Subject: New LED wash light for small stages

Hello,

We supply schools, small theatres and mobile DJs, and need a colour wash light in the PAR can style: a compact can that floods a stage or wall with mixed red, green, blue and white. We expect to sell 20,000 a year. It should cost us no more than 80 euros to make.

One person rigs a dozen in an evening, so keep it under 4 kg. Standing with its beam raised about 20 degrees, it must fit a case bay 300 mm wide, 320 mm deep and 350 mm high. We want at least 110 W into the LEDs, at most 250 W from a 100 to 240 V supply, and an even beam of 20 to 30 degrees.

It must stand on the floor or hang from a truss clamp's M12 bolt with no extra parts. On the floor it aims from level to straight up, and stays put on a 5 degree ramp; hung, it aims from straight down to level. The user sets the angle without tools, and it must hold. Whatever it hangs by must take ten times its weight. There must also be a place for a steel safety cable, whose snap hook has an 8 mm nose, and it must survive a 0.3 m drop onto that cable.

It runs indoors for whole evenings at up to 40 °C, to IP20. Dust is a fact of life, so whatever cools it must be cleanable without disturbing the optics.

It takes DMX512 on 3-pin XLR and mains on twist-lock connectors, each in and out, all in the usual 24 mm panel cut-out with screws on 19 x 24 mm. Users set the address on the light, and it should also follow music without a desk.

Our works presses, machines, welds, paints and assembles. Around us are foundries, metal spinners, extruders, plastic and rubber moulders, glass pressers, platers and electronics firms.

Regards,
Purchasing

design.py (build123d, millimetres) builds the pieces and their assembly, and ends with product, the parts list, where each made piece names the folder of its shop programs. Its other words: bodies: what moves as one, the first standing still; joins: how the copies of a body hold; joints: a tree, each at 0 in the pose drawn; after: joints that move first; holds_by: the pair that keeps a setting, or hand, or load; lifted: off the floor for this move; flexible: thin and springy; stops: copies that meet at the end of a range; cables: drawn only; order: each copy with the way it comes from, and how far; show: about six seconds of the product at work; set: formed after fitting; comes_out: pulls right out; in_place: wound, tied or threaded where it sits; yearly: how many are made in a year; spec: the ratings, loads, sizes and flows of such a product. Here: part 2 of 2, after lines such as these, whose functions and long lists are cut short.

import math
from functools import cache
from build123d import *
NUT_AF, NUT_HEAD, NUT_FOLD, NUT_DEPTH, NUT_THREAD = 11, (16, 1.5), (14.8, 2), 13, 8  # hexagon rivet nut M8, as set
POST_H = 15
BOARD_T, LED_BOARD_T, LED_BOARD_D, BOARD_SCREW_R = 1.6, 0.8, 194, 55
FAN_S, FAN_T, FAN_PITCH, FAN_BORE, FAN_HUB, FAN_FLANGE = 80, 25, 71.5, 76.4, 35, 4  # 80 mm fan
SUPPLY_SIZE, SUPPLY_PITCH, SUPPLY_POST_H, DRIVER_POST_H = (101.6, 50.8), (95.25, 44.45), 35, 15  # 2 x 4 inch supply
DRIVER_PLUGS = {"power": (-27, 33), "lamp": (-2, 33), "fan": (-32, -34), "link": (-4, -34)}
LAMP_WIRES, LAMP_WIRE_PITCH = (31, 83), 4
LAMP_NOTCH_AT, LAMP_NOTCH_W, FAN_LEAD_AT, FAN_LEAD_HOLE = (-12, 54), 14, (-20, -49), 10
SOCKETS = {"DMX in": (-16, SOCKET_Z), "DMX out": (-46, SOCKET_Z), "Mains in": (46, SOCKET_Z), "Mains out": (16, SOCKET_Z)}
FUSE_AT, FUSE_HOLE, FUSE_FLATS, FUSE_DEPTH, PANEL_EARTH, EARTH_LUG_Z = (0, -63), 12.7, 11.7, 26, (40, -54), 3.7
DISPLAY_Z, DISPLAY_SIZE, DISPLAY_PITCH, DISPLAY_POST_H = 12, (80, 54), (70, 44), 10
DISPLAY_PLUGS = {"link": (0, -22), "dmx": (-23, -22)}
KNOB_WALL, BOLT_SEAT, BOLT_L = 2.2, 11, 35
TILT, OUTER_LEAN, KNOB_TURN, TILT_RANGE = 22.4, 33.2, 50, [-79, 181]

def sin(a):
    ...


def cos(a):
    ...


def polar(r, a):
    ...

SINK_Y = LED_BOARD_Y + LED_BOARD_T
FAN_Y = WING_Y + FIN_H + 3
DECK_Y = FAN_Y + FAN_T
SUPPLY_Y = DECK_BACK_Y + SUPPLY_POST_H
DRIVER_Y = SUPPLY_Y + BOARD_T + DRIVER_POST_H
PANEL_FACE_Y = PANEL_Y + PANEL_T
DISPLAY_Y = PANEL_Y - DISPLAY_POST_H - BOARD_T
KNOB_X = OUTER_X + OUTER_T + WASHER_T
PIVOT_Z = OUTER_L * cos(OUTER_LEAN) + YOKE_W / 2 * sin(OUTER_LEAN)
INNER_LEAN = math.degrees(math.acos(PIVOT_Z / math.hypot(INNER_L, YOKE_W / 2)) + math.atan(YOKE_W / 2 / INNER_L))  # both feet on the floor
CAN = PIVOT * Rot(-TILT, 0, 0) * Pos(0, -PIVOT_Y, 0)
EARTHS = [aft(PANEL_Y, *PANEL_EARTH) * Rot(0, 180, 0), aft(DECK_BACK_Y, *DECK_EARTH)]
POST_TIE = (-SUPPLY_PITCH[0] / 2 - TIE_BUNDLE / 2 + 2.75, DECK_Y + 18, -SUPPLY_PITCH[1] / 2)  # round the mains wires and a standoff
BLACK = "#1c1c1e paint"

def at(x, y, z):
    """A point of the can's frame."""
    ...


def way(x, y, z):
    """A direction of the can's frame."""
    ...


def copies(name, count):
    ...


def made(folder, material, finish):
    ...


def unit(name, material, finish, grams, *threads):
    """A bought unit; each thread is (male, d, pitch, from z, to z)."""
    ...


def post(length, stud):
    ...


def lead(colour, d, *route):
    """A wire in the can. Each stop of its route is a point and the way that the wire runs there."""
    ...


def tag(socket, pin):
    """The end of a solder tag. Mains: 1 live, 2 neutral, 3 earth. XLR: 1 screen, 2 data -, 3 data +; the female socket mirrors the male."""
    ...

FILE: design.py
def driver_pin(plug, shift=0):
    return -DRIVER_PLUGS[plug][0] - shift, DRIVER_Y + BOARD_T, DRIVER_PLUGS[plug][1]


def display_pin(plug, shift=0):
    return -DISPLAY_PLUGS[plug][0] - shift, DISPLAY_Y, DISPLAY_Z + DISPLAY_PLUGS[plug][1]


def fuse_tag(side):
    return -FUSE_AT[0] - 3 * side, PANEL_FACE_Y - FUSE_DEPTH - 5, FUSE_AT[1]

def earth_barrel(k):
    return tuple((CAN.inverse() * EARTHS[k] * Pos(16.5, 0, EARTH_LUG_Z + 1.7)).position)


F, R, UPWARD, DOWNWARD, RIGHT, LEFT = (0, -1, 0), (0, 1, 0), (0, 0, 1), (0, 0, -1), (1, 0, 0), (-1, 0, 0)
SUPPLY_PLUG_Y, OVER_Y = SUPPLY_Y - 10, DRIVER_Y + 24


def service_loop(k):
    """Wire k of three lies in a loop under the boards: the rear panel lifts 150 clear of the can with its wires on."""
    return [((x, y, z - 3 * k), heading) for (x, y, z), heading in (
        ((-30, 140, -58), F), ((-5, 130, -66), RIGHT), ((28, 118, -64), F), ((-5, 106, -66), LEFT), ((-44, 112, -52), (-1, 0.3, 1)))]


def to_supply(side):
    """Through the cable tie to the supply's mains plug."""
    x, y, z = POST_TIE
    return [((x - 2, y + 4, z + side), F), ((x - 2, y - 4, z + side), F), ((x, y - 9 - side, z + 12), UPWARD), ((-46, SUPPLY_PLUG_Y, 4 * side), R)]


# Mains wires, their tags and the lamp's seven wires wear a sleeve, and the link's seven cores are drawn as one cable
cables = [
    *[lead(colour, 3, (tag("Mains in", pin), F), ((-31, 157 - 3.5 * pin, tag("Mains in", pin)[2]), RIGHT), (tag("Mains out", pin), R)) for pin, colour in enumerate(("brown", "blue", "green"), 1)],
    lead("brown", 2, (tag("Mains in", 1), F), ((-24, 148, -50), (1, 0, -1)), (fuse_tag(1), R)),
    lead("brown", 2, (fuse_tag(-1), F), ((-12, 146, -60), LEFT), *service_loop(0), *to_supply(-1)),
    lead("blue", 2, (tag("Mains in", 2), F), ((-48, 150, -48), DOWNWARD), *service_loop(1), *to_supply(1)),
    lead("green", 3, (tag("Mains in", 3), F), ((-32, 155, -50), RIGHT), ((-15, 172, -54), R), (earth_barrel(0), LEFT)),
    lead("green", 3, (tag("Mains out", 3), F), ((-20, 151, -54), DOWNWARD), *service_loop(2), ((-54, 98, -50), F), (earth_barrel(1), RIGHT)),
    *[lead(colour, 2.6, ((46, SUPPLY_PLUG_Y, 4 * s), F), ((58, 100 + 2 * s, 12), (1, 0, 1)), ((48, 116, 42 + 2 * s), R), ((x, y - 4, 50), R), ((x, y + 3.5, z + 4), DOWNWARD))
      for s, colour in ((1, "red"), (-1, "black")) for x, y, z in [driver_pin("power", 2.5 * s)]],
    *[lead(colour, 2.3, (driver_pin("lamp", 3.96 * (3 - k)), R), ((4 * k - 10, OVER_Y, 42), UPWARD), ((3 * k - 4, 140, 53), F),
           *[((u - LAMP_NOTCH_AT[0], y, v + LAMP_NOTCH_AT[1] - 2), F) for y in (DECK_Y + 6, DECK_Y - 8)],
           *[((LAMP_WIRES[0] + LAMP_WIRE_PITCH * (k - 3), y, LAMP_WIRES[1]), F) for y in (48, SINK_Y)])
      for k, colour in enumerate(("grey", "black", "red", "green", "blue", "white", "yellow")) for u, v in [polar(2.4 * (k > 0), 60 * k)]],
    *[lead(colour, 1.4, ((s, FAN_Y + 1, -FAN_S / 2), DOWNWARD), ((s - FAN_LEAD_AT[0], DECK_Y, FAN_LEAD_AT[1]), R), ((30 + s, 140, -45), R), ((32 + s, OVER_Y - 9, -39), UPWARD), (driver_pin("fan", -1.25 * s), F))
      for s, colour in ((1, "red"), (-1, "black"))],
    lead("grey", 3.5, (driver_pin("link"), R), ((4, 151, -24), UPWARD), ((-30, 152, -8), LEFT), ((-45, 153, 12), UPWARD), ((-12, 156, 18), RIGHT), ((0, 158, 0), DOWNWARD), (display_pin("link"), R)),
    *[lead(colour, 1.2, (tag("DMX in", pin), F), ((31, 159 - 2 * pin, tag("DMX in", pin)[2]), RIGHT), (tag("DMX out", pin), R)) for pin, colour in enumerate(("black", "white", "red"), 1)],
    *[lead(colour, 1.2, (tag("DMX in", pin), F), ((14 + 2.5 * pin, 156, -20), UPWARD), (display_pin("dmx", 5 - 2.5 * pin), R)) for pin, colour in enumerate(("black", "white", "red"), 1)],
]


def put(names, side, travel=30):
    return {"put": names, "from": way(*side), "travel": travel}


def earth_stack(k, side):
    return [put([name], side) for name in (f"Toothed washer-{k}", f"Earth nut-{k}", f"Earth lug-{k}", f"Toothed washer-{k + 2}", f"Earth nut-{k + 2}")]


FAN = "axial fan 80 x 80 x 25, 24 V, 64 m3/h"
FUSE = "panel fuse holder 5 x 20 with fuse T5A 250 V"
product = {
    "name": "LED PAR wash light, 18 x 10 W RGBW",
    "yearly": 20000,
    "pieces": {
        "Half shell": made("half_shell", "aluminium A380", BLACK),
        "Inner yoke": made("inner_yoke", "structural steel S355", BLACK),
        "Outer yoke": made("outer_yoke", "structural steel S355", BLACK),
        "Clamp plate": made("clamp_plate", "structural steel S355", BLACK),
        "Friction disc": made("friction_disc", "PA6", "black plastic"),
        "Knob": made("knob", "PA6-GF30", "black plastic"),
        "Face plate": made("face_plate", "steel DC01", BLACK),
        "Lens": made("lens", "acrylic", "clear"),
        "Lens holder": {**made("lens_holder", "PC", "white plastic"), "flexible": True},  # its two fingers are springs
        "LED board": made("led_board", "FR4", "black plastic"),
        "Heat sink": made("heat_sink", "aluminium 6063-T6", "aluminium"),  # thermal paste lies between it and the LED board
        "Chassis plate": made("chassis_plate", "galvanised steel DX51D", "zinc steel"),
        "Driver board": made("driver_board", "FR4", "green plastic"),
        "Display board": made("display_board", "FR4", "green plastic"),
        "Rear panel": made("rear_panel", "steel DC01", BLACK),
        "Safety eye": made("safety_eye", "structural steel S355", "zinc steel"),
        "Display filter": made("display_filter", "PC", "clear red"),
        "LED": unit("power LED RGBW 10 W, 8 leads, insulated slug, 700 mA a die, all of one bin", "copper and silicone", "white plastic", 0.8),
        "Fan frame": unit(FAN, "pbt, glass-filled", "black plastic", 44),
        "Fan rotor": unit(FAN, "pbt, glass-filled, on a steel ring magnet", "dark grey plastic", 30),
        "Power supply": unit("open frame power supply 100-240 V to 24 V, 8.4 A, 200 W with forced air, 2 x 4 inch", "circuit board", "green circuit board", 190),
        "DMX in": unit("XLR panel socket, 3 pins, male, D size", "nylon", "black plastic", 14),
        "DMX out": unit("XLR panel socket, 3 pins, female, D size", "nylon", "black plastic", 14),
        "Mains in": unit("twist-lock mains inlet 250 V 20 A, D size", "nylon", "blue plastic", 16),
        "Mains out": unit("twist-lock mains outlet 250 V 20 A, D size", "nylon", "light grey plastic", 16),
        "Fuse holder": unit(FUSE, "bakelite", "black plastic", 7, (True, 12, 1, 0, -10)),
        "Fuse holder nut": unit("plastic panel nut M12 x 1", "nylon", "black plastic", 0.5, (False, 12, 1, 0, 3)),
        "Earth lug": unit("earth ring lug for M4, crimped, 1.5 mm2", "copper, tinned", "tin", 0.6),
        "Toothed washer": unit("toothed lock washer M4, DIN 6798 A, 4.3 x 8 x 0.5", "spring steel, zinc plated", "zinc steel", 0.1),
        **{name: unit("toothed lock washer M3, DIN 6798 A, 3.2 x 6 x 0.4", "spring steel, zinc plated", "zinc steel", 0.05)
           for name in ("Toothed panel washer", "Toothed chassis washer")},  # they earth both shells
        "Cable tie": {**unit("cable tie 2.5 x 100, nylon, 80 N", "pa66", "natural white nylon", 0.3), "flexible": True},
        "Grommet": unit("rubber grommet for a 10 mm hole in 1 mm sheet", "rubber", "black rubber", 0.6),
        "Face standoff": post(POST_H, True),
        "Supply standoff": post(SUPPLY_POST_H, False),
        "Driver standoff": post(DRIVER_POST_H, True),
        "Display standoff": post(DISPLAY_POST_H, False),
        "Knob bolt": {"bought": f"ISO4017 M8x{BOLT_L}"},
        "Pivot nut": {**unit("hexagonal blind rivet nut M8, flat head, sheet 0.5-3, steel", "zinc steel", "zinc steel", 8, (False, 8, 1.25, NUT_THREAD - NUT_DEPTH, -NUT_DEPTH)), "set": True},
        "Washer": {"bought": "ISO7089 M8", "finish": "blackened steel"},
        "Fan screw": {"bought": "TAPPING 4.8x9.5"},
        "Socket nut": {"bought": "ISO10511 M3"},
        "Earth nut": {"bought": "ISO4032 M4"},
        # Screws and studs without a toothed washer or lock nut go in with thread locker
        "Eye screw": {"bought": "ISO4762 M5x20", "finish": "blackened steel"},  # class 8.8
        **{name: {"bought": f"ISO7045 {size}", "finish": "blackened steel"} for name, size in (
            ("Seam screw", "M4x12"), ("Face screw", "M3x6"), ("Panel screw", "M3x6"), ("Standoff screw", "M3x6"), ("Socket screw", "M3x10"))},
        **{name: {"bought": f"ISO7045 {size}"} for name, size in (
            ("Core screw", "M4x12"), ("Earth screw", "M4x12"), ("Board screw", "M3x6"), ("Chassis screw", "M3x6"), ("Deck screw", "M3x6"), ("Driver screw", "M3x6"), ("Display screw", "M3x6"))},
    },

    # Discs and washers turn freely on the studs; each is listed with a piece that it lies against
    "bodies": {
        "inner yoke": ["Inner yoke-1"],
        "outer yoke": ["Outer yoke-1", "Clamp plate-1", *copies("Washer", 2)],
        "can": ["Face plate-1", "LED board-1", "Heat sink-1", "Chassis plate-1", "Grommet-1", "Cable tie-1", "Fan frame-1", "Power supply-1", "Driver board-1", "Rear panel-1",
                "Display filter-1", "Display board-1", *[f"{name}-1" for name in SOCKETS], "Fuse holder-1", "Fuse holder nut-1", "Safety eye-1", "Eye screw-1",
                *[copy for count, names in ((18, ("Lens", "Lens holder", "LED")), (8, ("Socket screw", "Socket nut")), (7, ("Face screw", "Face standoff")), (6, ("Board screw",)),
                                            (4, ("Seam screw", "Core screw", "Chassis screw", "Toothed chassis washer", "Fan screw", "Supply standoff", "Deck screw", "Driver standoff", "Driver screw",
                                                 "Panel screw", "Display standoff", "Standoff screw", "Display screw", "Earth nut", "Toothed washer", "Toothed panel washer")),
                                            (2, ("Half shell", "Pivot nut", "Friction disc", "Earth screw", "Earth lug"))) for name in names for copy in copies(name, count)]],
        "right knob": ["Knob-1", "Knob bolt-1"],
        "left knob": ["Knob-2", "Knob bolt-2"],
        "rotor": ["Fan rotor-1"],
    },
    "joins": [
        ["Knob-1", "Knob bolt-1", "overmould"], ["Knob-2", "Knob bolt-2", "overmould"],
        ["Pivot nut-1", "Half shell-1", "stake"], ["Pivot nut-2", "Half shell-2", "stake"],
        ["Clamp plate-1", "Outer yoke-1", "weld"],
        ["Cable tie-1", "Supply standoff-3", "tie"],
        ["Grommet-1", "Chassis plate-1", "snap"],
        ["Display filter-1", "Rear panel-1", "glue"],
        *[[led, "LED board-1", "solder"] for led in copies("LED", 18)],
    ],
    # The knobs clamp both hinges. On the floor the beam is aimed up to the vertical; the rest of the tilt is for hanging
    "joints": [
        {"name": "tilt", "type": "hinge", "on": "inner yoke", "moves": "can", "at": [0, 0, PIVOT_Z], "axis": [-1, 0, 0], "range": TILT_RANGE,
         "after": {"right knob": 90, "left knob": 90}, "holds_by": ["Friction disc-1", "Inner yoke-1"]},
        {"name": "fold", "type": "hinge", "on": "inner yoke", "moves": "outer yoke", "at": [0, 0, PIVOT_Z], "axis": [1, 0, 0], "lifted": True,
         "after": {"right knob": 90, "left knob": 90}, "holds_by": ["Outer yoke-1", "Inner yoke-1"]},
        *[{"name": name, "type": "screw", "on": "can", "moves": name, "at": [s * KNOB_X, 0, PIVOT_Z], "axis": [s, 0, 0], "pitch": 1.25, "range": [0, 3600], "comes_out": True}
          for name, s in (("right knob", 1), ("left knob", -1))],
        {"name": "fan", "type": "hinge", "on": "can", "moves": "rotor", "at": at(0, FAN_Y, 0), "axis": way(*R)},
    ],
    "stops": [{"joint": "tilt", "at": end, "between": ["Inner yoke-1", "Half shell-1"]} for end in TILT_RANGE],
    "cables": cables,

    "order": [
        {"group": "core", "steps": [
            {"put": ["LED board-1"]}, put(copies("LED", 18), F), put(["Heat sink-1"], R), put(copies("Board screw", 6), F), put(copies("Face standoff", 7), F)]},
        {"group": "chassis", "steps": [
            {"put": ["Chassis plate-1"]}, put(["Grommet-1"], R), put(copies("Supply standoff", 4), R, 40), put(copies("Deck screw", 4), F), put(["Fan frame-1", "Fan rotor-1"], F), put(copies("Fan screw", 4), R),
            put(["Earth screw-2"], F), *earth_stack(2, R),
            put(["Power supply-1"], R, 40), put(copies("Driver standoff", 4), R), put(["Driver board-1"], R), put(copies("Driver screw", 4), R), {"put": ["Cable tie-1"], "in_place": "tied"}]},
        {"group": "rear", "steps": [
            {"put": ["Rear panel-1"]}, put(["Display filter-1"], F), put([*[f"{name}-1" for name in SOCKETS], "Fuse holder-1"], R, 40), put(copies("Socket screw", 8), R),
            put([*copies("Socket nut", 8), "Fuse holder nut-1"], F, 40), put(["Earth screw-1"], R), *earth_stack(1, F),
            put(copies("Display standoff", 4), F), put(copies("Standoff screw", 4), R), put(["Display board-1"], F), put(copies("Display screw", 4), F)]},
        {"put": ["Half shell-1"]}, put(["Half shell-2"], LEFT), put(["Safety eye-1"], R), put(["Eye screw-1"], RIGHT, 110),
        put(copies("Seam screw", 4)[:2], RIGHT, 110), put(copies("Seam screw", 4)[2:], LEFT, 110),
        put(["Pivot nut-1"], RIGHT), put(["Pivot nut-2"], LEFT),
        put(["@core"], F, 80), put(copies("Core screw", 4), F, 50),
        # Chassis and rear panel are wired to each other on the bench; the panel hangs by its leads while the chassis is screwed in and the lamp is plugged
        put(["@chassis"], R, 140), put(copies("Toothed chassis washer", 4), R, 110), put(copies("Chassis screw", 4), R, 120),
        put(["@rear"], R, 50), put(copies("Toothed panel washer", 4), R), put(copies("Panel screw", 4), R),
        put(copies("Lens holder", 18), F, 40), put(copies("Lens", 18), F, 40), put(["Face plate-1"], F), put(copies("Face screw", 7), F),
        put(["Friction disc-1"], RIGHT), put(["Friction disc-2"], LEFT),
        {"put": ["Inner yoke-1"], "from": [0, sin(INNER_LEAN), -cos(INNER_LEAN)], "travel": 160},
        {"group": "hanger", "steps": [
            {"put": ["Outer yoke-1"]}, {"put": ["Clamp plate-1"], "from": [0, sin(OUTER_LEAN), cos(OUTER_LEAN)], "travel": 30}]},
        {"put": ["@hanger"], "from": [0, -sin(OUTER_LEAN), -cos(OUTER_LEAN)], "travel": 160},
        # Each knob comes from the mould with its bolt in it
        *[step for k, side in ((1, RIGHT), (2, LEFT)) for step in (
            put([f"Washer-{k}"], side), {"group": f"knob {k}", "steps": [{"put": [f"Knob bolt-{k}"]}, put([f"Knob-{k}"], side)]}, put([f"@knob {k}"], side))],
    ],
    "show": [
        {"light": True, "move": {"fan": 1440}, "seconds": 1},
        {"move": {"right knob": 360, "left knob": 360}, "seconds": 1},
        {"move": {"tilt": 65, "fan": 3600}, "seconds": 1.5},
        {"move": {"tilt": -35, "fan": 5760}, "seconds": 1.5},
        {"move": {"tilt": 0, "fan": 7200}, "seconds": 0.7},
        {"move": {"right knob": 0, "left knob": 0}, "seconds": 0.8},
    ],
    "spec": {"volts": 230, "watts": 200, "ip": 20, "grams": 3500,
             "loads": [{"on": "Mains in-1", "newtons": 100, "way": way(*F)}, {"on": "Safety eye-1", "newtons": 340, "way": way(*R)}]},  # the eye: ten times the weight
}
